**Background**

A dealer sells and services machines for small and mid-sized worktop workshops. It needs a CNC bridge saw for quartz, sintered stone and granite. Its customers run two shifts, often with new operators, in abrasive slurry. Slabs arrive standing on trolleys, and few of these workshops have a crane.

**Goals**

- Take slabs up to 3,200 x 2,000 mm and 800 kg. One operator gets them from upright to flat without a crane.
- Cut 30 mm stone right through in any direction, with edges from square to 45 degrees, straight within 0.5 mm over the slab.
- Finish sink cut-outs with inside corners of 8 mm radius or less.
- Move cut pieces of up to 100 kg apart without the operator.
- Let the operator place the cuts on a picture of the slab.
- Travel between cuts at 50 m/min or more.

**Constraints**

- Volume: 120 a year. Cost to make: about 30,000 euros.
- Floor space 6.0 x 4.6 m, service aisles excluded; ceiling 4.0 m; mass at most 5 t. It stands on a level workshop floor, without foundations.
- Supply: 380 V three-phase, 25 kW; air at 6 bar; water at 3 bar.
- Blades: 350 mm, with a 50 mm bore.
- Loads: 500 N at the blade's rim, sideways or along the cut; 300 N from someone leaning on the controls.
- Emergency stop to IEC 60204-1. Nothing raised may fall at a stop or a power cut.
- The maker is a general machine builder with machining, sheet-metal, fabrication, heat-treatment and finishing departments. Its suppliers offer castings, forgings, mouldings, extrusions, gears, hydraulics, pneumatics and controls.

# The design

**What has to move, the stone or the saw**

Stone of 800 kg should lie still while it is cut. If the table passed under a fixed bridge, its 2.0 m depth would sweep 4.0 m, leaving 0.6 m of the 4.6 m for everything else. So the bridge travels, on two walls. Separate walls would need anchoring and aligning on site. I join them with cross beams, sills and ties into one welded base on eight levelling feet.

Cast walls would damp better, but patterns that size don't pay at 120 a year and 30,000 euros. The base is S235 tube and plate. It is stress relieved, and then the rail seats are milled, with 4 mm of stock to remove.

**Laying 800 kg flat**

The table is a frame of 100 mm square tube with sixteen pine slats, which the blade may cut 10 mm into. The slats are screwed on from below, so the blade meets no steel. The table hinges at its front edge and rises to 85 degrees, and the slab leans onto it from the trolley.

I put the table at 650 kg. With the slab, lifting off takes (800 + 650) x 9.81 x 0.995 m = 14.2 kN m. Under so low a table a cylinder's line of force passes only 235 mm from the hinge. One 80 mm cylinder at 100 bar pushes 50 kN and gives 11.8 kN m, which is too little. Two give 23.7 kN m, and their lever grows to 570 mm at the top. There the slab's centre has passed about 0.2 m ahead of the hinge, so the cylinders must hold back as well as push. They have load-holding valves.

At lift-off their push is nearly level, so behind each hinge a tie runs from the front beam to the rear one and closes the loop inside the base.

Three swinging fingers carry the upright slab. Two may take it all, and since they stand unevenly about the slab's middle, one of them can carry 5.4 kN. On a 50 mm slab that load acts 102 mm above the keeper's edge: 551 N m on a 40 x 20 section, or 207 MPa. The fingers are therefore S355. They float on their shafts, so that the keepers take the load instead of the actuators.

**A bridge that stays straight**

On a 45 degree cut, every error in height becomes an equal error in the edge. That sizes the beam. Saddle, slide and head come to about 700 kg on a span of 4.64 m. A 200 x 200 x 12 tube sags 1.28 mm with the head in the middle, and the sag changes by 0.92 mm along the table. A 250 x 300 x 12 tube sags 0.41 mm and changes by 0.30 mm. I take the second, in S355. A side force of 500 N bends it 0.04 mm.

Ball screws are out for the long axes. Even with a 40 mm lead, a 4 m screw would turn at 1,250 rpm for 50 m/min, and it would whip. Racks cost less and don't mind length. A 1.5 kW servo at 3,000 rpm, a 10:1 reducer and a 60 mm pinion give 0.94 m/s and about 1.45 kN. X has one such drive, and Y has one at each end of the bridge.

I estimate the moving bridge at 1,500 kg. Stopping in 0.2 s takes 7.1 kN, and the Y pair peaks at 8.7 kN. With the head at one end, the nearer motor would need 4.8 kN for that and peaks at 4.35 kN, so there the stop takes 0.22 s. If a stop fails with the head in the middle, each side's buffer meets 750 x 0.94² / 2 = 331 J. With the head at one end, the nearer buffer meets about 450 J. The 63 x 63 buffers that serve X are rated for 340 J, and such a crash could damage them. So Y has buffers of 70 x 100, with about twice the foam, rated for 660 J. At that rating one pushes 23 kN, 45 mm above the foot of its stop block. The two M10 screws nearer the buffer, 49 mm from the edge that the block tips over, then carry 23 x 45 / (2 x 49) = 11 kN each, and a screw of class 8.8 stands 34 kN. The longer buffers set the stop blocks 37 mm further out than the small ones would. To make room, the side beams run 40 mm further back, and the rail seats 40 mm further at each end. Pleated covers keep slurry off the ways. They hang on hook-and-loop strips and peel off for service.

**The head, from the slide down**

The vertical slide hangs on a 40 x 10 ball screw. A 6 N m servo drives it through a 30:72 belt: 6 x 2.4 x 2π / 0.010 x 0.85 = 7.7 kN. Slide, head and a 100 kg piece weigh about 5.4 kN. A brake on the motor would be useless once the belt broke, so it sits on the screw itself. To close then, it needs a sensor for the broken belt, which isn't in the model yet. Its 12 N m holds 7.5 kN.

Below comes the swivel, a hollow 150:1 reducer whose own bearings carry the head. It gives 280 N m, and 500 N at a blade 0.25 m off its axis asks for 125 N m.

The blade motor hangs in a cradle between the cheeks of a yoke and tilts on two angular-contact bearings. At 45 degrees the rim is 0.344 m below the tilt axis, so the cut asks for 172 N m. The cradle's own weight adds about 26 N m. The geared servo gives 258 N m, and its gearbox is rated for 250.

The blade has 15 kW at 3,000 rpm, or 48 N m. The inverter stops at 4,300 rpm, which is 79 m/s at the rim.

A blade can't finish an inside corner, so a 5.5 kW spindle beside it drops 150 mm with a 14 mm finger bit. Two 160 mm vacuum cups move the pieces. At 0.85 bar below atmosphere each holds about 1.7 kN, against 0.49 kN for its half of 100 kg.

**How the pieces are made**

Covers are 2 mm DC01, folded and powder-coated, with clinch nuts where sheet has to hold a screw. Deep forms get a welded-in cheek, because the brake can't close them. Frames are sawn tube and cut plate. Trunnions, pins and flanges are turned. Nothing needs a die or a mould. Guides, racks, reducers, servos, cylinders and spindles are catalogue units, which the dealer can replace.

**Leads, assembly and service**

The electrical cabinet fills the right wall. Leads run through one chain for each linear axis, then over a hanger and down the swivel's 60 mm bore. They have about a metre in which to twist, and are tied at mid-range, so they see 180 degrees each way. Drives lose about 1 kW, which warms the fan's 400 m³/h by 8 K.

The base is welded first and gets its cabinet. Then come table and cylinders, Y ways, bridge, saddle, slide and head, and last the chains and covers. The table's six pins have grease nipples in their heads.

**Against the brief**

- Slab size and load: met. 23.7 kN m is available for 14.2. With its rim 10 mm below 60 mm of stone, the blade must run 140 mm past the slab's edge; the swivel axis has 170 mm in X and more in Y. Whether one operator can bring 800 kg from the trolley onto the fingers is to be tested.
- 30 mm through: met. Square, with the blade 10 mm into the slats, the raised finger bit is the lowest thing over the slab, 54 mm above the slats. At 45 degrees the guard stays about 60 mm above the rim, and the jointed water nozzles about 44 mm, over stone that ends at 40. Those 4 mm hang on hoses set by hand, which need a fixed bracket. The weak spot is thick stone: above 50 mm the bit must come out first.
- Straight within 0.5 mm: not met yet. Bending of the beam alone uses 0.30 mm of it on a mitre, and the beam's twist adds to that. The tilt gearbox's 3 arcmin of backlash can add another 0.30 mm at the rim, which breaks the limit: Z must correct the sag along X, and the twist must be calculated.
- Inside corners: met, 7 mm.
- Moving pieces: met for lifting. A stop in 0.2 s also drags each cup sideways with 50 kg x 4.7 m/s² = 0.24 kN, held only by wet friction, so a gentler ramp has to be worked out; porous stone is to be tested.
- Picture: a camera rides on a mast 2.9 m above the slats and scans as the bridge travels. Its accuracy is to be tested.
- Speed: met, 56 m/min.
- 500 N at the blade: met for swivel, tilt and racks. As drag on the rim it asks 88 N m of the blade motor, which gives 48, so the control must slow the feed by the motor's current. Deflection of the whole head is to be tested.
- 300 N on the console: met. The worst place is the tray's front edge, 0.95 m ahead of the arm's root. With the console's own weight, that puts about 35 MPa into the 60 x 4 tube, which yields at 235.
- Space: met, 5.41 x 4.20 m with the bridge at the rear end of its travel, and 3.54 m high. Mass: met by estimate, 4.3 t.
- No foundations: met. The price is a welded base over 3.4 m across its shorter side, which travels as a wide load.
- Supply: met for power. Blade and six servos add up to 22.5 kW at their shafts. With losses that could pass 25 kW, but in a saw cut the servos run far below their rating, and neither the milling spindle nor the pump works. The blade then draws about 15 / 0.9 = 17 kW, and 500 N of feed at 0.94 m/s takes 0.5. At 6 bar a cup's cylinder lifts 0.99 kN for its 0.49; the ejector's air use is still to be calculated. Water flow at 3 bar is to be tested.
- Blades: met; the flange's spigot fits the 50 mm bore.
- Stops: drives ramp down, and 2 s later the power drops and the brakes close. Load-holding valves, the screw's brake and a latching vacuum valve with a tank hold what is raised. To be tested.
- Two shifts in slurry: to be tested. The slats are wearing parts.
- Cost: not costed; the parts list must be priced first. Welded frames, folded covers, racks and catalogue drives serve it.

design.py (build123d, millimetres) builds the pieces and their assembly, and ends with product, the parts list, where each made piece names the folder of its shop programs. Part 1 of 7:

FILE: design.py
"""Monoblock"4+3" CNC bridge saw: X, Y, Z and swivel, with mitre tilt, milling spindle, vacuum cups and a tilting table."""

from collections import namedtuple
from functools import cache
from itertools import accumulate
from math import acos, atan2, cos, degrees, hypot, pi, radians, sin, tan

from build123d import *


UP, DOWN, LEFT, RIGHT, FRONT, REAR = (0, 0, 1), (0, 0, -1), (-1, 0, 0), (1, 0, 0), (0, -1, 0), (0, 1, 0)
SIDES = (-1, 1)
CUT = Mode.SUBTRACT

# Metric screws: coarse pitch, clearance hole, counterbore (diameter, depth)
PITCH = {3: 0.5, 4: 0.7, 5: 0.8, 6: 1, 8: 1.25, 10: 1.5, 12: 1.75, 16: 2, 20: 2.5}
CLEAR = {3: 3.4, 4: 4.5, 5: 5.5, 6: 6.6, 8: 9, 10: 11, 12: 13.5}
SINK = {5: (10, 6), 6: (11, 7), 8: (15, 9), 10: (18, 11)}
SHEET, SEAM, RELIEF = 2, 0.15, 1.5  # covers: thickness, half the gap at a welded seam, and the notch where two bends meet
PLATE, THICK_PLATE = 20, 25
PRESS = 0.02  # interference of a bearing's seat
# Walls, bridge, saddle, slide, yoke and cradle are stress relieved, then their seats and bores are cut on the weldment
SEAT_STOCK, SKIM, BAR_STOCK = 4, 2, 5  # milled off the seats of rails and racks, off shorter seats, and off drawn bar
SWITCH_HOLE, SWITCH_NUT, SWITCH_GAP, LONG_SWITCH, SHORT_SWITCH = 12.5, 4, 2, 75, 35  # IEC 60947-5-2 flush switches, M12 x 1, each between two nuts
LEAD_HOLE = 14  # for a thin lead or an oil line
CLINCH = 5.4  # hole for an M4 clinch nut
VENT = 6.6  # lets the air out of a welded tube


def grid(xs, ys, zs):
    """Every point with one of these x, y and z; a single number stands for itself."""
    xs, ys, zs = (v if isinstance(v, (tuple, list)) else (v,) for v in (xs, ys, zs))
    return [(x, y, z) for x in xs for y in ys for z in zs]


def about(half, centre=0):
    return (centre - half, centre + half)


def row(count, pitch, centre=0):
    return [centre + (k - (count - 1) / 2) * pitch for k in range(count)]


def ring(diameter, count, z=0, start=0):
    return [(diameter / 2 * cos(a), diameter / 2 * sin(a), z) for a in (radians(start + 360 * k / count) for k in range(count))]


def shifted(points, way, by):
    return [Vector(p) + Vector(way) * by for p in points]


def facing(point, way):
    """A place whose z axis points this way."""
    return Location(Plane(Vector(point), z_dir=way))


def standing(point, x_way, z_way):
    return Location(Plane(Vector(point), x_dir=x_way, z_dir=z_way))


def upright(point, way):
    """A place whose z axis points this level way, with y up."""
    return standing(point, Vector(UP).cross(Vector(way)), way)


Y_RANGE = (-100, 2300)  # the last 200 take the head behind the sweep of the table
SADDLE_X, X_REACH = -132, 1780
X_RANGE = (-X_REACH - SADDLE_X, X_REACH - SADDLE_X)
Z_RANGE = (-235, 165)  # the blade goes 10 into the slats
OVERRUN = 10  # a limit switch trips this far before its buffer
MILL_STROKE, CUP_STROKE, POPUP_STROKE = 150, 200, 60
MITRE, TABLE_TILT = 45, 85

# ---------------------------------------------------------------- base and walls
WALL_X = 2370
LEG, LEG_WALL, LEG_Y = 200, 10, (100, 1880)
FOOT_Z, FOOT_LENGTH, FOOT_TOE, FOOT_RIB, FOOT_SCREW_Y, ANCHOR_X = 8, 300, 100, 12, 35, about(48)
FOOT_TOP = FOOT_Z + PLATE
INNER_FOOT_X, INNER_TOE = 785, 65
BEAM_TOP, BEAM_WALL, BEAM_Y = 1205, 12, (-240, 3200)
LEG_TOP = BEAM_TOP - LEG
CROSS_W, CROSS_H, CROSS_WALL, CROSS_Z, CROSS_Y = 120, 200, 12, 200, (120, 1860)
CROSS_HALF, CROSS_TOP = WALL_X - LEG / 2, CROSS_Z + CROSS_H / 2
MID_Y = sum(LEG_Y) / 2
BAY = LEG_Y[1] - LEG_Y[0] - LEG
SILL_X, SILL_WALL = 2340, 8
GUSSET_W, GUSSET_WALL, GUSSET_RUN, GUSSET_SLOPE = 80, 4, 300, 43
BRACE_W, BRACE_H, BRACE_WALL, BRACE_RUN, BRACE_WEB = 160, 80, 6, 700, 4
END_PLATE = 12
CAP_HALF, CAP_TOP, CAP_BOTTOM = 132, 147, -195
CAP_SHOULDER, CAP_CROWN, CAP_HIP, CAP_KEEL = 95, 98, -145, 100
CAP_NOSE = [(90, -228, CAP_TOP), (52, -278, -82)]  # top and bottom corner of the front facet
CAP_SCREW_Z = (-110, 60)
TROUGH_TOP, TROUGH_KNEE, TROUGH_HEEL, TROUGH_START, TROUGH_SEAM = 21, -133, -175, -228, 2200
TROUGH_LENGTHS = (TROUGH_SEAM - TROUGH_START, BEAM_Y[1] - TROUGH_SEAM)
TRIM_H = 30
LEG_COVER_DEPTH, LEG_COVER_LAP, LEG_SCREW_Y, LEG_SCREW_Z = 245, 50, 35, (230, 600, 960)
LEG_PANEL = [(-95, 995), (-95, 315), (58, 392), (58, 995)]
LEG_PANEL_SCREWS = [(-80, 975), (-80, 345), (40, 410), (40, 975)]
HOOK_Y, HOOK_Z, HOOK_SCREWS = -60, 615, about(28)

# ---------------------------------------------------------------- guides and drives
RAIL = {30: dict(width=28, height=26, pitch=80, screw=8, head=(14, 12), block=(60, 97, 45), holes=(40, 40), thread=8, depth=10),
        20: dict(width=20, height=17.5, pitch=60, screw=5, head=(9.5, 8.5), block=(44, 77, 30), holes=(32, 36), thread=5, depth=6)}  # HGR rails, HGH blocks
GUIDE_H = RAIL[30]["block"][2]
MODULE, PINION_TEETH, BACKLASH, PINION_FACE, PINION_LENGTH, PINION_HUB, PINION_BORE = 2, 30, 0.15, 26, 58, 48, 25
PINION_R, TOOTH = MODULE * PINION_TEETH / 2, pi * MODULE
PINION_Z, SET_SCREW_Z = -63, 41
RACK, RACK_SCREW_X, RACK_PITCH = 24, 14, 250
RACK_SHOULDER = RACK - MODULE - RACK_SCREW_X
KEY_W, KEY_RISE, KEY_ROOM = 8, 3, 0.3  # DIN 6885 key, 8 x 7
SERVO = {130: dict(pilot=110, circle=145, shaft=22, reach=55, flange=14, screw=8), 80: dict(pilot=70, circle=90, shaft=19, reach=35, flange=9, screw=6)}
RACK_MOTOR, Z_MOTOR, C_MOTOR, A_MOTOR = (130, 190), (130, 200), (80, 130), (80, 160)  # flange and length of the servos
REDUCER_PILOT, REDUCER_CIRCLE, REDUCER_D, REDUCER_LENGTH = 80, 100, 115, 145
MOTOR_PLATE, MOTOR_SLOTS, DRIVE_HOLE = (190, 130), grid(about(78), about(50), PLATE), 70
STOP_BLOCK, STOP_SCREWS, BUFFER_Z, BUFFER_D, BUFFER_H = (70, 60, 65), grid(about(24), about(19), 0), 45, 63, 63
BUFFER_CRUSH = 44  # on X, at 340 J and 19 kN: the whole saddle at full speed
Y_BUFFER, Y_BUFFER_CRUSH = (70, 100), 70  # diameter and height; at 660 J and 23 kN: more than the bridge's heavier side at full speed, with the head at one end
OUTLET_PITCH, MANIFOLD, SENSOR_BOX, SENSOR_BOX_SCREWS = 14, 20, (110, 30, 22), about(48)

# ---------------------------------------------------------------- Y ways and carriages
Y_PAD, Y_RAIL_X, Y_RAIL_HOLES, Y_RACK_X, Y_RACK_TEETH, Y_RACK_HOLES = (160, 3290), -50, 38, 50, 460, 12
CARRIAGE_Y, CARRIAGE_W, CARRIAGE_L, Y_BLOCKS, Y_DRIVE = 450, 220, 540, (-180, 160), -165
Y_WAY_Y, Y_PAD_T = CARRIAGE_Y + sum(Y_RANGE) / 2, THICK_PLATE - SEAT_STOCK
Y_SEAT, Y_SWITCH, Y_SWITCH_SLOT = (Y_RAIL_X - RAIL[30]["width"] / 2, Y_RACK_X + RACK - MODULE), -252, (30, Y_BUFFER_CRUSH + OVERRUN + 16)
CARRIAGE_Z = BEAM_TOP + Y_PAD_T + GUIDE_H
BELLOWS_PLATE, BELLOWS_SCREWS = 10, about(45)
Y_STOP = (Y_RANGE[1] - Y_RANGE[0] + CARRIAGE_L + STOP_BLOCK[1]) / 2 + BELLOWS_PLATE + Y_BUFFER[1]
Y_BELLOWS = [(117, 27), (117, 100), (85, 140), (-85, 140), (-117, 100), (-117, 27)]

# ---------------------------------------------------------------- bridge: origin on the beam's lower front edge
BRIDGE_Y, BRIDGE_Z = 420, CARRIAGE_Z + 2 * PLATE
BRIDGE_HALF, BRIDGE_W, BRIDGE_H, BRIDGE_WALL = 2480, 250, 300, 12
BRIDGE_BOLTS, BRIDGE_FOOT_L = grid(about(80), about(150), PLATE), 340
X_PAD, X_RAIL_Z, X_RAIL_HOLES, X_BLOCKS = PLATE - SEAT_STOCK, (55, 245), 51, about(140)
X_RACK_Y, X_RACK_TEETH, X_RACK_HOLES, X_DRIVE, X_STOP_Y = 150, 608, 15, 60, 60
X_PADS = 3  # lengths, end to end, under each rail and the rack
X_PAD_L, RACK_PAD_L = X_RAIL_HOLES * RAIL[30]["pitch"] / X_PADS, X_RACK_HOLES * RACK_PITCH / X_PADS
X_DOG, X_SWITCH_X, X_SWITCH_Z = (30, BUFFER_CRUSH + OVERRUN + 16, X_PAD), 120, 190
X_BELLOWS = [(-85, 3), (-85, 315), (5, 405), (270, 405)]
X_PLEAT, CARRIER_PLEATS, CARRIER_FOOT = 24, 7, (185, 220)
SPLASH_STRIP, SPLASH_T, SPLASH_LENGTH = (-84, 40), 3, 2250
BULKHEAD_X, BULKHEAD_Y, BULKHEAD_TOP = (2255, 2462), (-88, 298), 478
END_FRONT, END_BOTTOM, END_STRIP = -245, 40, -90
END_FACE = [(8, BULKHEAD_TOP + SHEET), (38, 98), (250, 147), (270, BULKHEAD_TOP + SHEET)]
END_PANEL_SCREWS = [(30, 455), (52, 125), (232, 165), (250, 455)]
END_TOP_SCREWS, END_REAR_SCREWS = (-40, 240), (120, 400)
TRAY_W, TRAY_Z, TRAY_LENGTH, TRAY_SCREWS = 292, 90, 1125, row(3, 450)
TRAY_X, TRAY_SCREW_Z = row(4, TRAY_LENGTH), 75
OILER_AT, OILER_SCREWS = (2120, BRIDGE_W, 250), grid(about(78), 0, 0)
Y_MANIFOLD_X, Y_MANIFOLD_Z, Y_OUTLETS = 2180, 45, 3
CHAIN_H, CHAIN_WEB, CHAIN_PITCH, CHAIN_TAB = 45, 2, 60, 40
Y_CHAIN_X, Y_CHAIN_W, Y_CHAIN_ENDS, Y_CHAIN_LOOP, CHAIN_ARM = 2605, 178, (1560, 640), 380, 10
X_CHAIN_Y, X_CHAIN_W, X_CHAIN_FIXED, X_CHAIN_LOOP, X_CHAIN_R, X_CHAIN_TOP, X_CHAIN_SAG = 459, 153, -500, -1650, 108, 690, 15.5
LEADS = {  # diameters of what runs in the chains, in their order from side to side
    "right Y": 10, "switches": 5, "Z": 10, "water": 22, "air": 8, "signal": 8, "C": 10, "A": 10, "mill": 10, "blade": 16, "oiler": 5, "camera": 6, "X": 10, "left Y": 10}
LANE_GAP = 2
HEAD_HOSE = 16  # the water line, 16 x 22 as far as the saddle, goes on as 12 x 16
LANE_EDGES = list(accumulate((d + LANE_GAP for d in LEADS.values()), initial=0))
LANES = {name: ((a + b - LANE_EDGES[-1]) / 2, d) for (name, d), a, b in zip(LEADS.items(), LANE_EDGES, LANE_EDGES[1:])}
BUNDLE = {  # places in the slide's port and the swivel's bore
    "water": (0, 18), "air": (18, 7), "signal": (-18, 5), "C": (0, 0), "A": (-17, -9), "mill": (17, -9), "blade": (0, -18), "coolant": (-14, 16), "sensors": (9, 4)}

# ---------------------------------------------------------------- saddle: origin on the plate's back, at its lower edge
SADDLE_Y = BRIDGE_Y - X_PAD - GUIDE_H
SADDLE_HALF, RIB, RIB_DEPTH = 200, 12, 340
SADDLE_T, SADDLE_BOTTOM = THICK_PLATE - 2 * SKIM, 5  # between its milled seats
SPINE, SPINE_X, SPINE_Z, SPINE_LAND = (15, 90, 560), 75, 205, 27
SADDLE_MANIFOLD, SADDLE_OUTLETS, Z_OIL_X, DECK_PORT, X_LEAD_X = (-90, 470), 10, 166, (-90, 30), 52
DECK_Z = BRIDGE_H + X_PAD + GUIDE_H
X_STOP = X_REACH + SADDLE_HALF + BUFFER_H + STOP_BLOCK[1] / 2
RISER, RISER_L, RISER_Z, RISER_BOLTS, Z_RAIL_X, Z_BLOCKS, Z_RAIL_HOLES = 60, 380, 495, about(40), 120, about(135), 10
SCREW_Y, SCREW_D, SCREW_LEAD, NUT_D, NUT_L, NUT_CIRCLE, Z_BUFFER = -SADDLE_T - 42, 40, 10, 63, 90, 78, 10
BEARING_BLOCK, BEARING_BOLT_X, FOOT_BLOCK_Z, FOOT_BLOCK_H, HEAD_BLOCK_H, THRUST_CAP_CIRCLE = (120, 80), 47, 215, 30, 50, 76
NUT_Z = FOOT_BLOCK_Z + FOOT_BLOCK_H + Z_BUFFER - Z_RANGE[0]
HEAD_BLOCK_Z = NUT_Z + NUT_L + Z_RANGE[1] + Z_BUFFER
SADDLE_H = HEAD_BLOCK_Z + HEAD_BLOCK_H
RIB_TOP, PULLEY_Z, HOOD_TOP, HOOD_SKIRT = SADDLE_H - 10, SADDLE_H + 20, SADDLE_H + 65, SADDLE_H - 85
THRUST_Z, THRUST_W, THRUST_D, FOOT_BEARING = HEAD_BLOCK_Z + 12, 32, 62, (25, 52, 15)
FOOT_FLOAT = 1  # room under the foot bearing, for the screw to grow
NUT_BLOCK, NUT_FLANGE, NUT_BOLTS = (110, 98, 60), 15, grid(about(40), 0, (15, 45))
BRAKE_D, BRAKE_H, BRAKE_CIRCLE, BRAKE_SHAFT, BRAKE_KEY = 80, 35, 66, 18, (6, 2.5)  # DIN 6885 key, 6 x 6
Z_MOTOR_Y, Z_PLATE, Z_PLATE_SCREWS, PULLEY_W, PULLEY_D = SCREW_Y + 156, 15, about(50), 25, (47.7, 114.6)  # HTD 5M, 30 and 72 teeth
PULLEY_HUB, PULLEY_FLANGE = (44, 12), (2.7, 1.5)
PULLEY_SET_SCREW = (0, PULLEY_HUB[0] / 2, -PULLEY_HUB[1] / 2)
Z_PLATE_SLOT, Z_SWITCH, HOOD_SCREWS = (13, 7), (48, -SADDLE_T, NUT_Z + NUT_L - NUT_FLANGE + Z_RANGE[1] - OVERRUN), grid(0, (70, 250), HOOD_SKIRT + 20)
BELT_GUARD_Y, BELT_GUARD_HALF, BELT_GUARD_H, BELT_GUARD_SCREWS = (-122, 125), 65, 49, grid(about(78), -SADDLE_T / 2, SADDLE_H)
MAST, MAST_WALL, MAST_X, MAST_Y, MAST_KINK, MAST_LENGTHS = 80, 4, -136, 395, 39, (1165, 450, 985)
MAST_FOOT, MAST_BOLTS, MAST_PORT = (140, 100, 15), grid(about(55), about(35), 0), (22, 400)
CAMERA_PLATE, CAMERA_PLATE_Z, CAMERA_SCREWS, CAMERA_AXIS, LENS_GUARD = (152, 194, 4), 17, (62, 82), 52, 6
Z_CHAIN_X, Z_CHAIN_W, Z_CHAIN_R, Z_CHAIN_TOP, Z_CHAIN_ENDS = 283, 108, 150, 2370, (1950, 1862)
BRACKET, Z_BRACKET_SCREWS = 4, (90, 120)

# ---------------------------------------------------------------- slide: origin on the swivel axis, under the shelf
SWIVEL_Y, SHELF_Z = -105, 1370
SLIDE_BACK = SADDLE_Y - SADDLE_T - RISER - GUIDE_H - SWIVEL_Y
SLIDE_FACE = SLIDE_BACK + SEAT_STOCK - THICK_PLATE
SLIDE_H, SHELF_HALF, SHELF_FRONT, SLIDE_CHEEK, CHEEK_TOP, CHEEK_PORT = 870, 140, -130, 12, 100, 90
Z_SEAT = (-Z_RAIL_X - RAIL[30]["width"] / 2, Z_RAIL_X + RAIL[30]["width"] / 2 + 2)  # the left rail bears on its shoulder
HANGER_T, HANGER_HALF, LOOP_X, LOOP_Y, LOOP_TOP, LINER, SWIVEL_SEAT = 6, 50, 85, 110, 980, 2, 230
Z_RAIL_Z = 460
SHELF_DRAINS = grid(about(85), (-105, 250), THICK_PLATE)
SWIVEL_PILOT, SWIVEL_CIRCLE, SWIVEL_OUT, OUT_CIRCLE, SWIVEL_BORE, SWIVEL_INPUT, SWIVEL_TOP = 182, 204, 170, 130, 60, 85, 170  # hollow RV reducer
NECK_D, NECK_H, NECK_SPIGOT, NECK_CIRCLE = 260, 50, 90, 200
COVER_HALF, COVER_REAR, COVER_TOP, COVER_BOTTOM = SADDLE_HALF + SHEET, 425, 1040, -4
COVER_BROW, COVER_BEAK, COVER_CHIN, COVER_WAIST = (145, -135, COVER_TOP), (108, -185, 275), (140, -155, COVER_BOTTOM), (COVER_HALF, -84, 328)
COVER_SCREW_Z = {"lower": (150, 450), "upper": (620, 820)}
HATCH = [(-128, 8), (128, 8), (98, 268), (-98, 268)]
HATCH_SCREWS = [(-116, 18), (116, 18), (89, 250), (-89, 250)]
CHAIN_BOX, CHAIN_BOX_Y, CHAIN_BOX_Z, CHAIN_PORT, CHAIN_BOX_SCREWS = (150, 130, 130), 165, 366, (52, 48), grid(0, 110, (20, 70))
CHAIN_PORT_D = 70
OIL_LOOP = [(45, 65, 0), (0, 65, -140)]  # where the ball nut's oil line leaves the chain box, and where it enters the cover
SLIDE_UNITS = {
    "Valve island": ((150, 70, 60), (0, 640)), "Vacuum ejector": ((50, 90, 40), (-60, 770)), "Water valve": ((60, 80, 70), (60, 770)), "Vacuum tank": ((120, 230, 125), (-30, 220))}

# ---------------------------------------------------------------- head: origin where the mitre axis crosses the swivel axis
MITRE_Z, YOKE_TOP, CHEEK_X, CHEEK_FRONT, YOKE_REAR, YOKE_FRONT = 955, 360, 125, -108, 126, -148
YOKE_T = THICK_PLATE - SKIM
CHEEK_OUT, YOKE_UNDER = CHEEK_X + PLATE, YOKE_TOP - YOKE_T
CHEEK_BOLTS, CHEEK_DOWELS = row(4, 58, 9), about(58, 9)
DOWEL, DOWEL_L, DOWEL_TIGHT, DOWEL_FREE = 10, 40, 9.98, 10.02  # ISO 8734
HEAD_BOX = (-55, -128)
MITRE_BEARING, MITRE_CAP, MITRE_CAP_CIRCLE, SHIM = (40, 68, 15), 100, 84, 2  # 7008
MITRE_SEAT = MITRE_BEARING[1] - PRESS
GEARBOX_W, GEARBOX_OFFSET, GEARBOX_HALF, GEARBOX_BOLTS = 100, 60, 70, [(-56, -56), (-56, 56), (10, -60), (10, 60)]
CRADLE_X, CRADLE_SIDE, CRADLE_HALF, CRADLE_BOLTS = 90, 15, 150, grid(about(60), about(110), 0)
TRUNNION_SPIGOT, TRUNNION_FLANGE, TRUNNION_CIRCLE, DRIVE_SHAFT, TRUNNION_KEY, KEY_FLOOR = 40, (90, 15), 68, 30, (55, 115), 11
ARBOR_Z, MOTOR_W, MOTOR_H, MOTOR_FRONT, MOTOR_REAR, MOTOR_NOSE = -60, 170, 160, -215, 300, 100
BLADE_D, BLADE_CORE, BLADE_BORE, FLANGE_D, ARBOR_D, ARBOR_SHOULDER, INNER_FLANGE, OUTER_FLANGE, ARBOR_THREAD = 350, 2.4, 50, 140, 35, 12, 22, 18, 30
ARBOR_KEY = 10  # DIN 6885 key, 10 x 8
BLADE_SPIGOT, FLANGE_RIM, TOMMY_HOLE = 9, 18, (12.5, 22)
ARBOR_PITCH, NUT_H, NUT_FLATS, NUT_FLAT_H, NUT_THREAD, THREAD_RELIEF = 2, 32, 65, 16, 21, 6
GUARD = [(242, -107), (242, 33), (124, 186)]
GUARD_DEPTH, GUARD_BEVEL, GUARD_PLATE, GUARD_ARCH, GUARD_BOLTS = 75, 18, 10, (58, -76), grid(about(72), 0, (ARBOR_Z - 35, ARBOR_Z + 60))
APRON_Z, APRON_SCREWS, APRON_SCREW_X = 258, grid(0, (-70, 90), 300), 135
TILT_COVER, TILT_SCREW_Z = (-298, -43, 234), (20, 140)
MILL_X, MILL_BOTTOM, MILL_RAIL_Y, MILL_RAIL_Z, MILL_RAIL_HOLES, MILL_BLOCKS, MILL_PLATE = 348, -83, 80, 110, 6, (-20, 70), 15
MILL_PLAN = [(150, YOKE_FRONT - SHEET), (352, YOKE_FRONT - SHEET), (428, -85), (428, 63), (363, YOKE_REAR + SHEET), (147, YOKE_REAR + SHEET)]
MILL_SCREWS = [((190, YOKE_FRONT), FRONT), ((320, YOKE_FRONT), FRONT), ((MILL_PLAN[2][0] - SHEET, -10), RIGHT), ((250, YOKE_REAR), REAR)]
MILL_PANEL, MILL_PANEL_SCREWS = [(3, -80), (92, -12), (92, 290), (3, 355)], [(48, 10), (48, 270)]
MILL_FACE = CHEEK_OUT + RAIL[20]["block"][2]
SPINDLE_D, SPINDLE_NOSE, CLAMP_T, CLAMP_Z, CLAMP_BOLT_Y, CLAMP_ROOT = 110, -180, 30, (-65, 25), 68, about(30)
RING_D, RING_H, RING_SCREW, RING_NOZZLES = 150, 26, (14, -63, 13), (124, 5, 0, 18)
MILL_RAM, MILL_RAM_BOLTS, BIT_TIP = (228, -103), about(25), 141
CUP_BODY, CUP_Y, CUP_Z, CUP_BOLTS, CUP_D = (64, 148, 250), 212, -105, grid(0, about(34), (30, 170)), 160

# ---------------------------------------------------------------- table: origin on the frame's upper front edge
TABLE_Z, TABLE_W, TABLE_D, TABLE_TUBE, TABLE_WALL, TABLE_FRONT_WALL = 425, 3200, 2000, 100, 6, 10
TABLE_ROWS = row(5, (TABLE_D - TABLE_TUBE) / 4, TABLE_D / 2)
SLAT_W, SLAT_H, SLAT_X, SLAT_SET_BACK = 150, 70, row(16, 203), 3
HINGE_Y, HINGE_Z, HINGE_BASE, HINGE_BOLTS, HINGE_PAD = 5, 215, (180, 130), grid(about(68), 0, about(42)), (208, 280)
HINGE_HEEL, HINGE_PAD_FRONT = [(32, 68), (54, 73), (71, 90)], -35
PIN_D, EYE_W, EYE_R, BUSH_D, PIN_GRIP, PIN_FLOAT, PIN_HEAD = 30, 40, 32, 36, 82, 0.2, 6
RAM_X, LUG_REACH, LUG_DROP, LUG_BASE, RAM_BASE_Z, RAM_STROKE = 600, 65, 50, 90, 100, 830
RAM_FOOT = Vector(0, CROSS_Y[1] - CROSS_W / 2 - LUG_REACH, RAM_BASE_Z)
RAM_HEAD = Vector(0, TABLE_ROWS[1] + TABLE_TUBE / 2 + LUG_REACH, TABLE_Z - TABLE_TUBE / 2 - LUG_DROP)
RAM_SPARE = 5  # stroke that is left when the table lies on its rests
RAM_CLOSED = (RAM_HEAD - RAM_FOOT).length - RAM_SPARE
GREASE_WAY, GREASE_HOLE = 5, 2.5  # along a pin and across it
PACK_SCREWS = grid((-480, 410), 0, about(60))
PACK_COVER, PACK_COVER_SCREWS = (1000, 290, 170), grid(row(3, 420), 0, 0)
REST_SWITCH_X, REST_SWITCH_REACH, REST_BRACKET_SCREWS, TABLE_BOX = 1550, 28, grid(about(14), 0, -50), (1400, -50)
STOP_X, STOP_Z, STOP_REACH, STOP_HALF, STOP_DEPTH, STOP_BOLTS = (-610, 610, 1315), -60, 225, 43, 42, grid(about(32), about(40), 0)
FINGER, FINGER_SQUARE, KEEPER, KEEPER_GAP, KEEPER_POST, STOP_PORTS = (40, 175, 20), 16, 15, 22, 60, about(12)
TEE_X, TEE_Z, BEAM_TEES = (-1545, -331, 100, 1560), -68, [(1830, 262), (1690, 215)]
POPUP_X, POPUP_BOLTS = (-1155, -495), grid(about(40), 0, (-70, -30))
POPUP_Y, POPUP_FACE, POPUP_PORTS, FITTING = -40, 1, (-235, -45), 14  # the bars line a slab up just behind the plane of the fingers

# ---------------------------------------------------------------- cabinet and console
CABINET, CABINET_LIP, DOOR_T, DOOR_HINGE_Z, LOCK = (458, BAY - 4, 705), 25, 15, (130, 570), (75, 352)
DOOR_POST, MULLION, CLEAT, DOOR_BAR, GASKET = (30, 6), (60, 12), (40, 20), (20, 10), (12, 5.5)  # width and thickness
DOOR_FACE, DOOR_FRAME, MULLION_SCREW = DOOR_T + 1, (CABINET[1] / 2 - 14, CABINET[2] - 14), 42
LOCK_GRIP = DOOR_FACE + MULLION[1]
LOCK_SQUARE, LOCK_HANDLE, ISOLATOR_SHAFT, ISOLATOR_HOLE, ISOLATOR_SCREWS = 8, (80, 22), 8, 26, about(27)
CABINET_Z = LEG_TOP - CABINET[2]
PANEL, PANEL_X, PANEL_T, PANEL_SCREWS = (1500, 570), 22, 5, grid(about(730), about(265), 0)
CABINET_UNITS = {  # width, height and depth, and the places on the mounting plate
    "Servo drive": ((85, 180, 180), [(x, 160) for x in row(6, 110, -60)]),
    "Blade inverter": ((220, 330, 200), [(-580, 70)]), "Mill inverter": ((150, 260, 170), [(370, 110)]),
    "Motion controller": ((220, 130, 60), [(-250, -170)]), "Power supply": ((100, 125, 115), [(110, -170)]),
    "Safety relay": ((45, 100, 115), [(220, -170)]), "Contactor": ((75, 120, 120), [(320, -170), (420, -170)]),
    "Branch breakers": ((220, 90, 75), [(600, 50)]), "Pump starter": ((45, 170, 100), [(-430, -170)]),
    "Main breaker": ((105, 160, 90), [(600, -150)]), "Terminal block": ((230, 60, 45), [(600, 200)]), "Table valves": ((110, 70, 60), [(-580, -220)]),
    "Braking resistor": ((300, 60, 60), [(-250, -20)])}
BOARD, BOARD_AT, BOARD_HOLES, STANDOFF = (140, 80, 2.4), (-40, -170), grid(about(65), about(35), 0), 12
FAN_D, FAN_SCREWS, FAN_AT, AIR_SET_AT, AIR_SET_SCREWS = 204, about(95), (325, 380), (378, 150), grid(about(21), 40, 0)
TABLE_LINES, FRAME_SWITCHES = ("popups up", "popups down", "stops up", "stops down", "table sensors"), ("table down", "left ram", "right ram", "air pressure")
CHAIN_GLANDS = {275: ("switches", "signal", "oiler", "camera"), 320: ("right Y", "Z", "C", "A"), 365: ("blade", "mill", "X", "left Y")}  # columns, from the bottom up
GLANDS_AT = {  # the cabinet's end, the place on it, and the thread; nothing passes through its roof
    "console": (-1, 312, 615, 25), "pump": (1, 228, 615, 25), "mains": (1, 305, 130, 40), "air": (1, 245, 130, 16),
    **{name: (-1, x, 130, 16) for name, x in zip(TABLE_LINES, row(5, 42, 320))}, **{name: (1, x, 225, 16) for name, x in zip(FRAME_SWITCHES, row(4, 42, 288))},
    **{name: (1, x, z, 25 if LEADS[name] > 10 else 16) for x, names in CHAIN_GLANDS.items() for name, z in zip(names, row(4, 45, 592))}}
CONSOLE_AT, CONSOLE_TURN, CONSOLE, CONSOLE_LEAN, CONSOLE_CORNER = (2420, -715, 1020), -10, (570, 150, 570), 8, (35, 25)
TRAY, TRAY_FRONT = (574, 355, 60), -170
SCREEN, SCREEN_Y, SCREEN_SCREWS, PC_FLANGE = (440, 248), 372, grid(about(258), about(137), 0), 6
FASCIA, FASCIA_SCREWS = (544, 540, 3), shifted(SCREEN_SCREWS, REAR, SCREEN_Y)
BUTTON_PLATE, BUTTON_Y, BUTTON_SCREWS = (510, 165), 125, grid(about(245), about(72), 0)
BUTTON_HOLE, WHEEL_X, SELECTOR_X, PUSH_X, PUSH_Y, STOP_BUTTON_X = 22.5, -190, row(4, 65, -22), 137, about(18), 198  # IEC 60947 22 mm holes
BACK_SCREWS = grid(0, CONSOLE[1] - 14, (80, 460))
CONSOLE_TERMINALS, CONSOLE_TERMINALS_AT = (140, 40, 40), (-195, 90)
POST_AT, POST_D, POST_L, POST_FLAT, POST_FLAT_Z, POST_CIRCLE, POST_BORE, CONSOLE_BASE = (50, 110), 100, 146, 40, 60, 76, 40, 10
ARM, ARM_WALL, ARM_Z, ARM_SKEW, STUB, STUB_L = 60, 4, 915, 8, 80, 190


# ================================================================ features that many pieces share
def block(xs, ys, zs, mode=Mode.ADD):
    with Locations((min(xs), min(ys), min(zs))):
        Box(*(max(v) - min(v) for v in (xs, ys, zs)), align=Align.MIN, mode=mode)


def rod(points, way, d, length, mode=Mode.ADD):
    """Cylinders that start at these points and run this way."""
    with Locations(*[facing(p, way) for p in points]):
        Cylinder(d / 2, length, align=(Align.CENTER, Align.CENTER, Align.MIN), mode=mode)


def drill(points, way, d, depth):
    """Holes in a face that looks this way. One of a thread's major diameter is tapped."""
    rod(points, -Vector(way), d, depth, CUT)


def counterbore(points, way, screw, depth):
    drill(points, way, CLEAR[screw], depth)
    drill(points, way, *SINK[screw])


def pilot_hole(points, way, d, depth):
    """Blind holes that end in the drill's point."""
    with BuildPart(mode=Mode.PRIVATE) as tool:
        turned((0, 0), (d / 2, 0), (d / 2, -depth), (0, -depth - d / 2 * tan(radians(31))))
    with Locations(*[facing(p, way) for p in points]):
        add(tool.part, mode=CUT)


def tap_blind(points, way, screw, depth):
    pilot_hole(points, way, round(screw - PITCH[screw] + 0.01, 1), depth + 3 * PITCH[screw])
    drill(points, way, screw, depth)


def prism(plane, points, amount, mode=Mode.ADD, both=False):
    with BuildSketch(plane) as outline:
        Polygon(*points, align=None)
    extrude(outline.sketch, amount, dir=plane.z_dir, both=both, mode=mode)


def turned(*profile, mode=Mode.ADD):
    """Revolves (radius, z) points about z."""
    with BuildSketch(Plane.XZ) as half:
        Polygon(*profile, align=None)
    revolve(half.sketch, Axis.Z, mode=mode)


def mirrored(half):
    return [*half, *[(-x, y) for x, y in reversed(half)]]


def tube(plane, w, h, wall, start, end):
    """A cold-formed hollow section along the plane's normal."""
    with BuildSketch(plane.offset(start)) as section:
        RectangleRounded(w, h, 2 * wall)
        RectangleRounded(w - 2 * wall, h - 2 * wall, wall, mode=CUT)
    extrude(section.sketch, end - start)


def trim(point, way):
    """Cuts away what lies beyond the point, this way."""
    split(bisect_by=Plane(point, z_dir=way), keep=Keep.BOTTOM)


def slope(a, b, c, way):
    """The normal of the plane through three points, on the side that looks this way."""
    normal = (Vector(b) - Vector(a)).cross(Vector(c) - Vector(a)).normalized()
    return normal if normal.dot(Vector(way)) > 0 else -normal


def facet(a, b, c, way, both=False):
    """Cuts a flat facet through three points; both: on the other side of x = 0 too."""
    trim(a, slope(a, b, c, way))
    if both:
        facet(*[(-x, y, z) for x, y, z in (a, b, c, way)])


def bent_strip(plane, points, t, length):
    """Sheet bent along parallel lines: the points lie on its mid-plane, the inside radius is its thickness."""
    with BuildSketch(plane) as profile:
        with BuildLine():
            FilletPolyline(*points, radius=1.5 * t)
        trace(line_width=t)
    extrude(profile.sketch, length / 2, dir=plane.z_dir, both=True)


def walls(form, *open_ways):
    """The faces of a form, less those that look one of these ways."""
    return [f for f in form.faces() if all(f.normal_at().dot(Vector(way)) < 0.999 for way in open_ways)]


def fold(faces, t=SHEET, meets=(), pan=None):
    """Converts flat outer faces of a form to sheet metal. The longest edges become bends, first of all those of the
    face that looks the way of "pan"; the other edges, and those at the faces in "meets", become weld seams."""
    everything = [*faces, *meets]
    normals = [f.normal_at() for f in everything]
    shared = {(i, j): e for i, a in enumerate(faces) for j, b in enumerate(everything) if i < j for e in a.edges() if any(e.is_same(o) for o in b.edges())}
    rank = {k: (bool(pan) and any(normals[n].dot(Vector(pan)) > 0.999 for n in k), round(e.length, 3)) for k, e in shared.items()}
    reached, bends = {0}, []
    while len(reached) < len(faces):
        bends.append(max((k for k in shared if k[1] < len(faces) and (k[0] in reached) != (k[1] in reached)), key=rank.get))
        reached.update(bends[-1])
    outlines = [[e.start_point() for e in f.outer_wire().order_edges()] for f in faces]
    lines = {}
    for (i, j), edge in shared.items():
        turn = acos(normals[i].dot(normals[j]))
        convex = (everything[j].center() - edge @ 0).dot(normals[i]) < 0
        back = tan(turn / 2) * (t + t * convex) if (i, j) in bends else tan(turn / 2) * t + SEAM * (j < len(faces))
        for k in (i, j)[: 1 + (j < len(faces))]:
            inward = normals[k].cross(edge % 0)
            inward *= 1 if inward.dot(faces[k].center() - edge @ 0) > 0 else -1
            lines[i, j, k] = (edge @ 0 + inward * back, inward, turn, convex)
            gaps = [(p - lines[i, j, k][0]).dot(inward) for p in outlines[k]]
            kept = []
            for p, q, g, h in zip(outlines[k], outlines[k][1:] + outlines[k][:1], gaps, gaps[1:] + gaps[:1]):
                kept += [p] * (g >= 0) + ([p + (q - p) * (g / (g - h))] if g * h < 0 else [])
            outlines[k] = kept
    solids = [Solid.extrude(Face(Wire.make_polygon(points)), normal * -t) for points, normal in zip(outlines, normals)]
    for i, j in bends:
        along, (start, inward, turn, convex) = shared[i, j] % 0, lines[i, j, i]
        spans = [[(p - start).dot(along) for p in outlines[k] if abs((p - lines[i, j, k][0]).dot(lines[i, j, k][1])) < 1e-6] for k in (i, j)]
        corners = [v.center() for k in bends if k != (i, j) for v in shared[k].vertices()]
        reliefs = [RELIEF * any((shared[i, j] @ end - p).length < 0.01 for p in corners) for end in (0, 1)]
        a, b = start + along * (max(map(min, spans)) + reliefs[0]), start + along * (min(map(max, spans)) - reliefs[1])
        axis = Axis(a + normals[i] * (-2 * t if convex else t), normals[i].cross(normals[j]))
        solids.append(Solid.revolve(Face(Wire.make_polygon([a, b, b - normals[i] * t, a - normals[i] * t])), degrees(turn), axis))
    add(solids[0].fuse(*solids[1:], tol=1e-5))


def on_plane(plane, points):
    return [plane.from_local_coords((*tuple(p)[:2], 0)) for p in points]


def other_hand(part):
    with BuildPart() as twin:
        add(mirror(part, Plane.YZ, mode=Mode.PRIVATE))
    return twin.part


def flat_panel(outline, screws, t=SHEET, corner=4):
    """A trim panel on M4 screws."""
    with BuildPart() as panel:
        with BuildSketch() as shape:
            Polygon(*outline, align=None)
            fillet(shape.vertices(), corner)
            with Locations(*screws):
                Circle(CLEAR[4] / 2, mode=CUT)
        extrude(amount=t)
    return panel.part


def rail_holes(size, count, centre=0):
    return row(count, RAIL[size]["pitch"], centre)


def block_holes(size, x=0, y=0, z=0):
    across, along = RAIL[size]["holes"]
    return grid(about(across / 2, x), about(along / 2, y), z)


def servo_holes(size, z=0):
    return ring(SERVO[size]["circle"], 4, z, 45)


def manifold_screws(outlets):
    return grid(about(outlets * OUTLET_PITCH / 2 + 10), 0, 0)


def chain_holes(width):
    return about(width / 2 - 22)


# ================================================================ base and walls
def make_foot_plate():
    """Its toe takes the M20 levelling screw, between two holes for floor anchors."""
    with BuildPart() as plate:
        block(about(LEG / 2), (0, FOOT_LENGTH), (0, PLATE))
        fillet(plate.edges().filter_by(Axis.Z), 6)
        drill([(0, FOOT_SCREW_Y, PLATE)], UP, 20, PLATE)
        drill(grid(ANCHOR_X, FOOT_SCREW_Y, PLATE), UP, CLEAR[12], PLATE)
    return plate.part


def make_foot_rib():
    with BuildPart() as rib:
        with BuildSketch():
            with BuildLine():
                Polyline((-FOOT_TOE + 6, 0), (0, 0), (0, 80))
                RadiusArc((-FOOT_TOE + 6, 0), (0, 80), 100)
            make_face()
        extrude(amount=FOOT_RIB)
    return rib.part


def make_inner_foot_rib():
    rise = CROSS_Z - CROSS_H / 2 - FOOT_TOP
    with BuildPart() as rib:
        prism(Plane.XY, [(6, 0), (INNER_TOE + CROSS_W, 0), (INNER_TOE + CROSS_W, rise), (INNER_TOE - 10, rise), (6, 15)], FOOT_RIB)
    return rib.part


def make_inner_foot_web():
    with BuildPart() as web:
        block(about(LEG / 2 - 2 * FOOT_RIB), (0, CROSS_Z - CROSS_H / 2 - FOOT_TOP), (0, FOOT_RIB))
    return web.part


def make_front_leg():
    with BuildPart() as leg:
        tube(Plane.XY, LEG, LEG, LEG_WALL, 0, LEG_TOP - FOOT_TOP)
        for side in SIDES:
            drill(grid(side * LEG / 2, LEG_SCREW_Y - LEG / 2, [z - FOOT_TOP for z in LEG_SCREW_Z]), (side, 0, 0), 5, LEG_WALL)
    return leg.part


def make_rear_leg():
    with BuildPart() as leg:
        tube(Plane.XY, LEG, LEG, LEG_WALL, 0, LEG_TOP - FOOT_TOP)
        drill([(0, LEG / 2, 40)], REAR, VENT, LEG_WALL)
    return leg.part


def vented_tube(w, h, wall, length):
    """Along x, with a vent in its underside."""
    with BuildPart() as beam:
        tube(Plane.YZ, w, h, wall, -length / 2, length / 2)
        drill([(0, 0, -h / 2)], DOWN, VENT, wall)
    return beam.part


def make_side_beam():
    return vented_tube(LEG, LEG, BEAM_WALL, BEAM_Y[1] - BEAM_Y[0])


def make_sill():
    return vented_tube(CROSS_W, CROSS_H, SILL_WALL, BAY)


def make_tie():
    """Carries the push of the lift cylinders from the rear beam to the hinges"""
    return vented_tube(CROSS_W, CROSS_H, SILL_WALL, CROSS_Y[1] - CROSS_Y[0] - CROSS_W)


def make_front_beam():
    with BuildPart() as beam:
        add(vented_tube(CROSS_W, CROSS_H, CROSS_WALL, 2 * CROSS_HALF))
        drill([(side * INNER_FOOT_X + x, -CROSS_W / 2, HINGE_Z - CROSS_Z + z) for side in SIDES for x, _, z in HINGE_BOLTS], FRONT, 12, CROSS_WALL)
        drill([(x, -CROSS_W / 2, z - CROSS_Z) for x, z in BEAM_TEES], FRONT, 6, CROSS_WALL)
    return beam.part


def make_rear_beam():
    with BuildPart() as beam:
        add(vented_tube(CROSS_W, CROSS_H, CROSS_WALL, 2 * CROSS_HALF))
        drill(grid(about(INNER_FOOT_X), 0, CROSS_H / 2), UP, 10, CROSS_WALL)  # table rests
        drill(shifted(PACK_SCREWS, REAR, CROSS_W / 2), REAR, 10, CROSS_WALL)  # power pack
        drill(shifted(PACK_COVER_SCREWS, UP, CROSS_H / 2), UP, 6, CROSS_WALL)
        drill(shifted(REST_BRACKET_SCREWS, (REST_SWITCH_X, -CROSS_W / 2, CROSS_H / 2), 1), FRONT, 6, CROSS_WALL)
    return beam.part


def make_brace():
    """Props the side beam's overhang at 45 degrees."""
    length = BRACE_RUN / cos(radians(45))
    with BuildPart() as brace:
        tube(Plane.YZ, BRACE_W, BRACE_H, BRACE_WALL, -BRACE_H, length + BRACE_H)
        trim((0, 0, 0), (-1, 0, 1))
        trim((length, 0, 0), (1, 0, 1))
        drill([(length / 2, 0, -BRACE_H / 2)], DOWN, VENT, BRACE_WALL)
    return brace.part


def make_brace_web():
    """Closes the triangle between brace, leg and side beam."""
    run = BRACE_RUN - BRACE_H / 2 / cos(radians(45))
    with BuildPart() as web:
        prism(Plane.XY, [(0, 0), (0, -run), (run, 0)], BRACE_WEB)
    return web.part


def make_gusset():
    """A triangle sawn from tube; origin half the tube's height below the foot of its slope, which runs along x."""
    lean = radians(GUSSET_SLOPE)
    length = GUSSET_RUN / cos(lean)
    with BuildPart() as gusset:
        tube(Plane.YZ, GUSSET_W, CROSS_H, GUSSET_WALL, 0, length)
        trim((0, 0, CROSS_H / 2), (-sin(lean), 0, -cos(lean)))
        trim((length, 0, CROSS_H / 2), (cos(lean), 0, -sin(lean)))
    return gusset.part


def make_wall_tray():
    """Closes the left wall and sheds the slurry inward."""
    height = LEG_TOP - CROSS_TOP
    with BuildPart() as tray:
        bent_strip(Plane.XZ, [(30, 0.7), (-88, 240), (-88, 455), (50, height - 0.75)], 3, BAY - 1)
    return tray.part


def make_beam_end_plate():
    """Closes the side beam, holds the cap and takes the end of the bellows."""
    half = CAP_HALF - SHEET
    with BuildPart() as plate:
        prism(Plane.XY, mirrored([(CAP_KEEL - 9, -LEG), (half, CAP_HIP + 4), (half, CAP_SHOULDER - 4), (CAP_CROWN - 4, CAP_TOP - SHEET - 1)]), END_PLATE)
        for side in SIDES:
            tap_blind(grid(side * half, CAP_SCREW_Z, END_PLATE / 2), (side, 0, 0), 5, 12)
    return plate.part


def y_pad(way):
    """The half that lies this way of the seat of the right Y rail, its rack and its stops; milled between two datum shoulders after the wall is welded.
    The home switch runs over the seat, and drops out over a slot at each end of the travel"""
    trip = (Y_RANGE[1] - Y_RANGE[0] + Y_SWITCH_SLOT[1]) / 2 - OVERRUN
    with BuildPart() as pad:
        with BuildSketch():
            Rectangle(*Y_PAD)
            with Locations(*grid(0, about(trip, Y_SWITCH), 0)):
                RectangleRounded(*Y_SWITCH_SLOT, 5, mode=CUT)
        extrude(amount=THICK_PLATE)
        block(Y_SEAT, about(Y_PAD[1] / 2), (Y_PAD_T, THICK_PLATE), CUT)
        drill(grid(Y_RAIL_X, rail_holes(30, Y_RAIL_HOLES), Y_PAD_T), UP, 8, Y_PAD_T)
        drill([(x, y + at, Y_PAD_T) for x, y, _ in STOP_SCREWS for at in about(Y_STOP)], UP, 10, Y_PAD_T)
        drill(grid(Y_RACK_X + RACK_SCREW_X, row(Y_RACK_HOLES, RACK_PITCH), Y_PAD_T), UP, 6, Y_PAD_T)
        trim((0, 0, 0), -Vector(way))
    return pad.part


def make_y_pad():
    return y_pad(FRONT)


def make_rear_y_pad():
    return y_pad(REAR)


def make_left_y_pad():
    return other_hand(y_pad(FRONT))


def make_left_rear_y_pad():
    return other_hand(y_pad(REAR))


def trough(length):
    with BuildPart() as side:
        bent_strip(Plane.XZ, [(LEG / 2 + 0.82, TROUGH_HEEL), (CAP_HALF - 1, TROUGH_KNEE), (CAP_HALF - 1, TROUGH_TOP)], SHEET, length - 0.5)
    return side.part


def make_long_trough():
    return trough(TROUGH_LENGTHS[0])


def make_short_trough():
    return trough(TROUGH_LENGTHS[1])


def make_stop_block():
    """Carries a buffer"""
    w, length, h = STOP_BLOCK
    with BuildPart() as stop:
        block(about(w / 2), about(length / 2), (0, h))
        drill(shifted(STOP_SCREWS, UP, h), UP, CLEAR[10], h)
        tap_blind([(0, length / 2, BUFFER_Z)], REAR, 10, 18)
    return stop.part


CAP_FRONT = Plane((0, *CAP_NOSE[1][1:]), x_dir=RIGHT, z_dir=slope(*CAP_NOSE, (0, *CAP_NOSE[1][1:]), FRONT))
CAP_RISE = hypot(CAP_NOSE[0][1] - CAP_NOSE[1][1], CAP_NOSE[0][2] - CAP_NOSE[1][2])
CAP_PANEL_SCREWS = [(-36, 20), (36, 20), (68, CAP_RISE - 22), (-68, CAP_RISE - 22)]


def cap_faces():
    """The faceted cap on the front of a side beam: the faces of its shell, of its cheek and of its nose.
    The cheek is welded in, because the brake can't close so deep a channel."""
    with BuildPart() as form:
        prism(Plane.XZ.offset(-22), mirrored([(CAP_KEEL, CAP_BOTTOM), (CAP_HALF, CAP_HIP), (CAP_HALF, CAP_SHOULDER), (CAP_CROWN, CAP_TOP)]), 320)
        trim(CAP_FRONT.origin, CAP_FRONT.z_dir)
        facet(*CAP_NOSE, (CAP_HALF, -198, CAP_SHOULDER), (1, -1, 0), both=True)
        facet(CAP_NOSE[1], CAP_FRONT.origin, (0, -205, CAP_BOTTOM), FRONT)
    faces = walls(form.part, REAR, DOWN)
    nose = [f for f in faces if f.normal_at().Y <= -0.1]
    cheek = [f for f in faces if f not in nose and f.normal_at().X > 0.1 > f.normal_at().Z]
    return [f for f in faces if f not in nose + cheek], cheek, nose


def make_cap_shell():
    shell, cheek, nose = cap_faces()
    with BuildPart() as cap:
        fold(shell, meets=nose + cheek)
        drill(grid(-CAP_HALF, END_PLATE / 2, CAP_SCREW_Z), LEFT, CLEAR[5], SHEET)
    return cap.part


def make_cap_cheek():
    shell, cheek, nose = cap_faces()
    with BuildPart() as cap:
        fold(cheek, meets=nose + shell)
        drill(grid(CAP_HALF, END_PLATE / 2, CAP_SCREW_Z), RIGHT, CLEAR[5], SHEET)
    return cap.part


def make_cap_nose():
    shell, cheek, nose = cap_faces()
    with BuildPart() as cap:
        fold(nose, meets=shell + cheek)
        drill(on_plane(CAP_FRONT, CAP_PANEL_SCREWS), CAP_FRONT.z_dir, CLINCH, SHEET)
    return cap.part

def make_cap_panel():
    return flat_panel(mirrored([(CAP_NOSE[1][0] - 2, 3), (CAP_NOSE[0][0] - 3, CAP_RISE - 3)]), CAP_PANEL_SCREWS)


def leg_cover(hook):
    half = LEG / 2 + SHEET
    with BuildPart() as form:
        prism(Plane.XY, [(-half, LEG_COVER_LAP), (-half, -LEG_COVER_DEPTH), (65, -LEG_COVER_DEPTH), (128, -195), (half, -30), (half, LEG_COVER_LAP)], LEG_TOP - 2)
        facet((-half, -LEG_COVER_DEPTH, 232), (128, -195, 290), (-half, 0, 120), DOWN)
    with BuildPart() as cover:
        fold([f for f in walls(form.part, REAR) if abs(f.normal_at().Z) < 0.1])
        for side in SIDES:
            drill(grid(side * half, LEG_SCREW_Y, LEG_SCREW_Z), (side, 0, 0), CLEAR[5], SHEET)
        drill([(x, -LEG_COVER_DEPTH, z) for x, z in LEG_PANEL_SCREWS], FRONT, CLINCH, SHEET)
        if hook:
            drill(grid(-half, HOOK_Y, [HOOK_Z + z for z in HOOK_SCREWS]), LEFT, CLINCH, SHEET)
    return cover.part


def make_right_leg_cover():
    return leg_cover(hook=True)


def make_left_leg_cover():
    return other_hand(leg_cover(hook=False))


def make_leg_panel():
    return flat_panel(LEG_PANEL, LEG_PANEL_SCREWS, corner=14)


# ================================================================ tilting table
def mitred_tube(length, wall=TABLE_WALL):
    with BuildPart() as side:
        tube(Plane.YZ, TABLE_TUBE, TABLE_TUBE, wall, -length / 2, length / 2)
        for end in SIDES:
            trim((end * (length - TABLE_TUBE) / 2, 0, 0), (end, 1, 0))
        drill([(0, 0, -TABLE_TUBE / 2)], DOWN, VENT, wall)
    return side.part


def make_table_front():
    """Its thicker wall takes the moment of the hinges"""
    half = TABLE_TUBE / 2
    with BuildPart() as front:
        add(mitred_tube(TABLE_W, TABLE_FRONT_WALL))
        popups = [(at + x, -half, half + z) for at in POPUP_X for x, _, z in POPUP_BOLTS]
        drill(popups + grid(TEE_X, -half, half + TEE_Z), FRONT, 6, TABLE_FRONT_WALL)
        drill(grid([TABLE_BOX[0] + x for x in SENSOR_BOX_SCREWS], half, half + TABLE_BOX[1]), REAR, 5, TABLE_FRONT_WALL)
    return front.part


def make_table_rear():
    return mitred_tube(TABLE_W)


def make_table_side():
    return mitred_tube(TABLE_D)


def make_table_joist():
    """The slats are screwed on from below, so that the blade meets no steel"""
    with BuildPart() as joist:
        tube(Plane.YZ, TABLE_TUBE, TABLE_TUBE, TABLE_WALL, -TABLE_W / 2 + TABLE_TUBE, TABLE_W / 2 - TABLE_TUBE)
        drill(grid(slat_screw_x(), 0, TABLE_TUBE / 2), UP, CLEAR[8], TABLE_TUBE)
    return joist.part


def slat_screw_x():
    """Each screw sits toward the table's middle, so that the outer ones miss the side tubes."""
    return [x - 45 * (1 if x > 0 else -1) for x in SLAT_X]


def make_table_spacer():
    return vented_tube(TABLE_TUBE, TABLE_TUBE, TABLE_WALL, TABLE_ROWS[1] - TABLE_ROWS[0] - TABLE_TUBE)


def make_slat():
    with BuildPart() as slat:
        block(about(SLAT_W / 2), about(TABLE_D / 2 - SLAT_SET_BACK), (0, SLAT_H))
        fillet(slat.edges().filter_by(Axis.Y), 2)
        pilot_hole(grid(slat_screw_x()[0] - SLAT_X[0], [y - TABLE_D / 2 for y in TABLE_ROWS[1:4]], 0), DOWN, 5.5, 44)
    return slat.part


def eye_plate(root, t, bore):
    """A lug: an eye at the origin, tangent to a welded root between two points."""
    with BuildPart() as lug:
        with BuildSketch():
            corners = [Vector(p) for p in root]
            touch = [Vector(EYE_R, 0).rotate(Axis.Z, degrees(atan2(p.Y, p.X) + way * acos(EYE_R / p.length))) for p, way in zip(corners, (-1, 1))]
            Polygon(touch[0], *corners, touch[1], (0, 0), align=None)
            Circle(EYE_R)
            Circle(bore / 2, mode=CUT)
        extrude(amount=t)
    return lug.part


def make_hinge_base():
    with BuildPart() as base:
        with BuildSketch():
            RectangleRounded(*HINGE_BASE, 10)
        extrude(amount=PLATE)
        drill([(x, z, PLATE) for x, _, z in HINGE_BOLTS], UP, CLEAR[12], PLATE)
    return base.part


def make_hinge_ear():
    reach = CROSS_Y[0] - CROSS_W / 2 - PLATE - HINGE_Y
    return eye_plate([(reach, -55), (reach, 55)], PLATE, PIN_D)


def make_hinge_pad():
    """Runs on under the table's spacer, and leads the hinge's moment into it."""
    with BuildPart() as pad:
        block(about(HINGE_PAD[0] / 2), about(HINGE_PAD[1] / 2), (0, PLATE))
    return pad.part


def make_hinge_arm():
    """Hangs from the table between the hinge's ears; its heel reaches over the hinge's base, for a long weld of 6 throat. The bush is pressed in."""
    with BuildPart() as arm:
        with BuildSketch():
            Polygon((-EYE_R, 0), (EYE_R, 0), *HINGE_HEEL, (-EYE_R, HINGE_HEEL[-1][1]), align=None)
            Circle(EYE_R)
            Circle(BUSH_D / 2, mode=CUT)
        extrude(amount=EYE_W)
    return arm.part


def make_hinge_bush():
    """0.08 over its seat; its bore closes by about as much when it is pressed in"""
    inner, outer, half = PIN_D / 2 + 0.05, BUSH_D / 2 + 0.04, EYE_W / 2
    with BuildPart() as bush:
        turned((inner, 0.5 - half), (inner + 0.5, -half), (outer - 0.5, -half), (outer, 1 - half), (outer, half - 1), (outer - 0.5, half), (inner + 0.5, half), (inner, half - 0.5))
    return bush.part


def make_ram_lug():
    """Four on the rear beam and four on the table"""
    return eye_plate([(LUG_REACH, LUG_DROP - LUG_BASE / 2), (LUG_REACH, LUG_DROP + LUG_BASE / 2)], PLATE, PIN_D)


def make_pin():
    """Headed pin of the hinges and the lift cylinders; a washer and an M12 screw keep it in.
    A nipple in its head greases the middle of the bush or eye"""
    r, end = PIN_D / 2 - 0.02, PIN_GRIP + PIN_FLOAT
    with BuildPart() as pin:
        turned((0, PIN_HEAD), (19, PIN_HEAD), (20, PIN_HEAD - 1), (20, 0), (r, 0), (r, 1 - end), (r - 1, -end), (0, -end))
        tap_blind([(0, 0, -end)], DOWN, 12, 22)
        pilot_hole([(0, 0, PIN_HEAD)], UP, GREASE_WAY, PIN_HEAD + PIN_GRIP / 2 + GREASE_HOLE)
        drill([(0, 0, PIN_HEAD)], UP, 6, 8)
        drill([(0, PIN_D / 2, -PIN_GRIP / 2)], REAR, GREASE_HOLE, PIN_D / 2)
    return pin.part


def make_pack_cover():
    """Lies on the rear beam and leads the table's drip past the power pack; its ends are open for the motor's air"""
    length, reach, skirt = PACK_COVER
    with BuildPart() as cover:
        bent_strip(Plane.YZ, [(-15, SHEET / 2), (reach, SHEET / 2), (reach, -skirt)], SHEET, length)
        drill(shifted(PACK_COVER_SCREWS, UP, SHEET), UP, CLEAR[6], SHEET)
    return cover.part
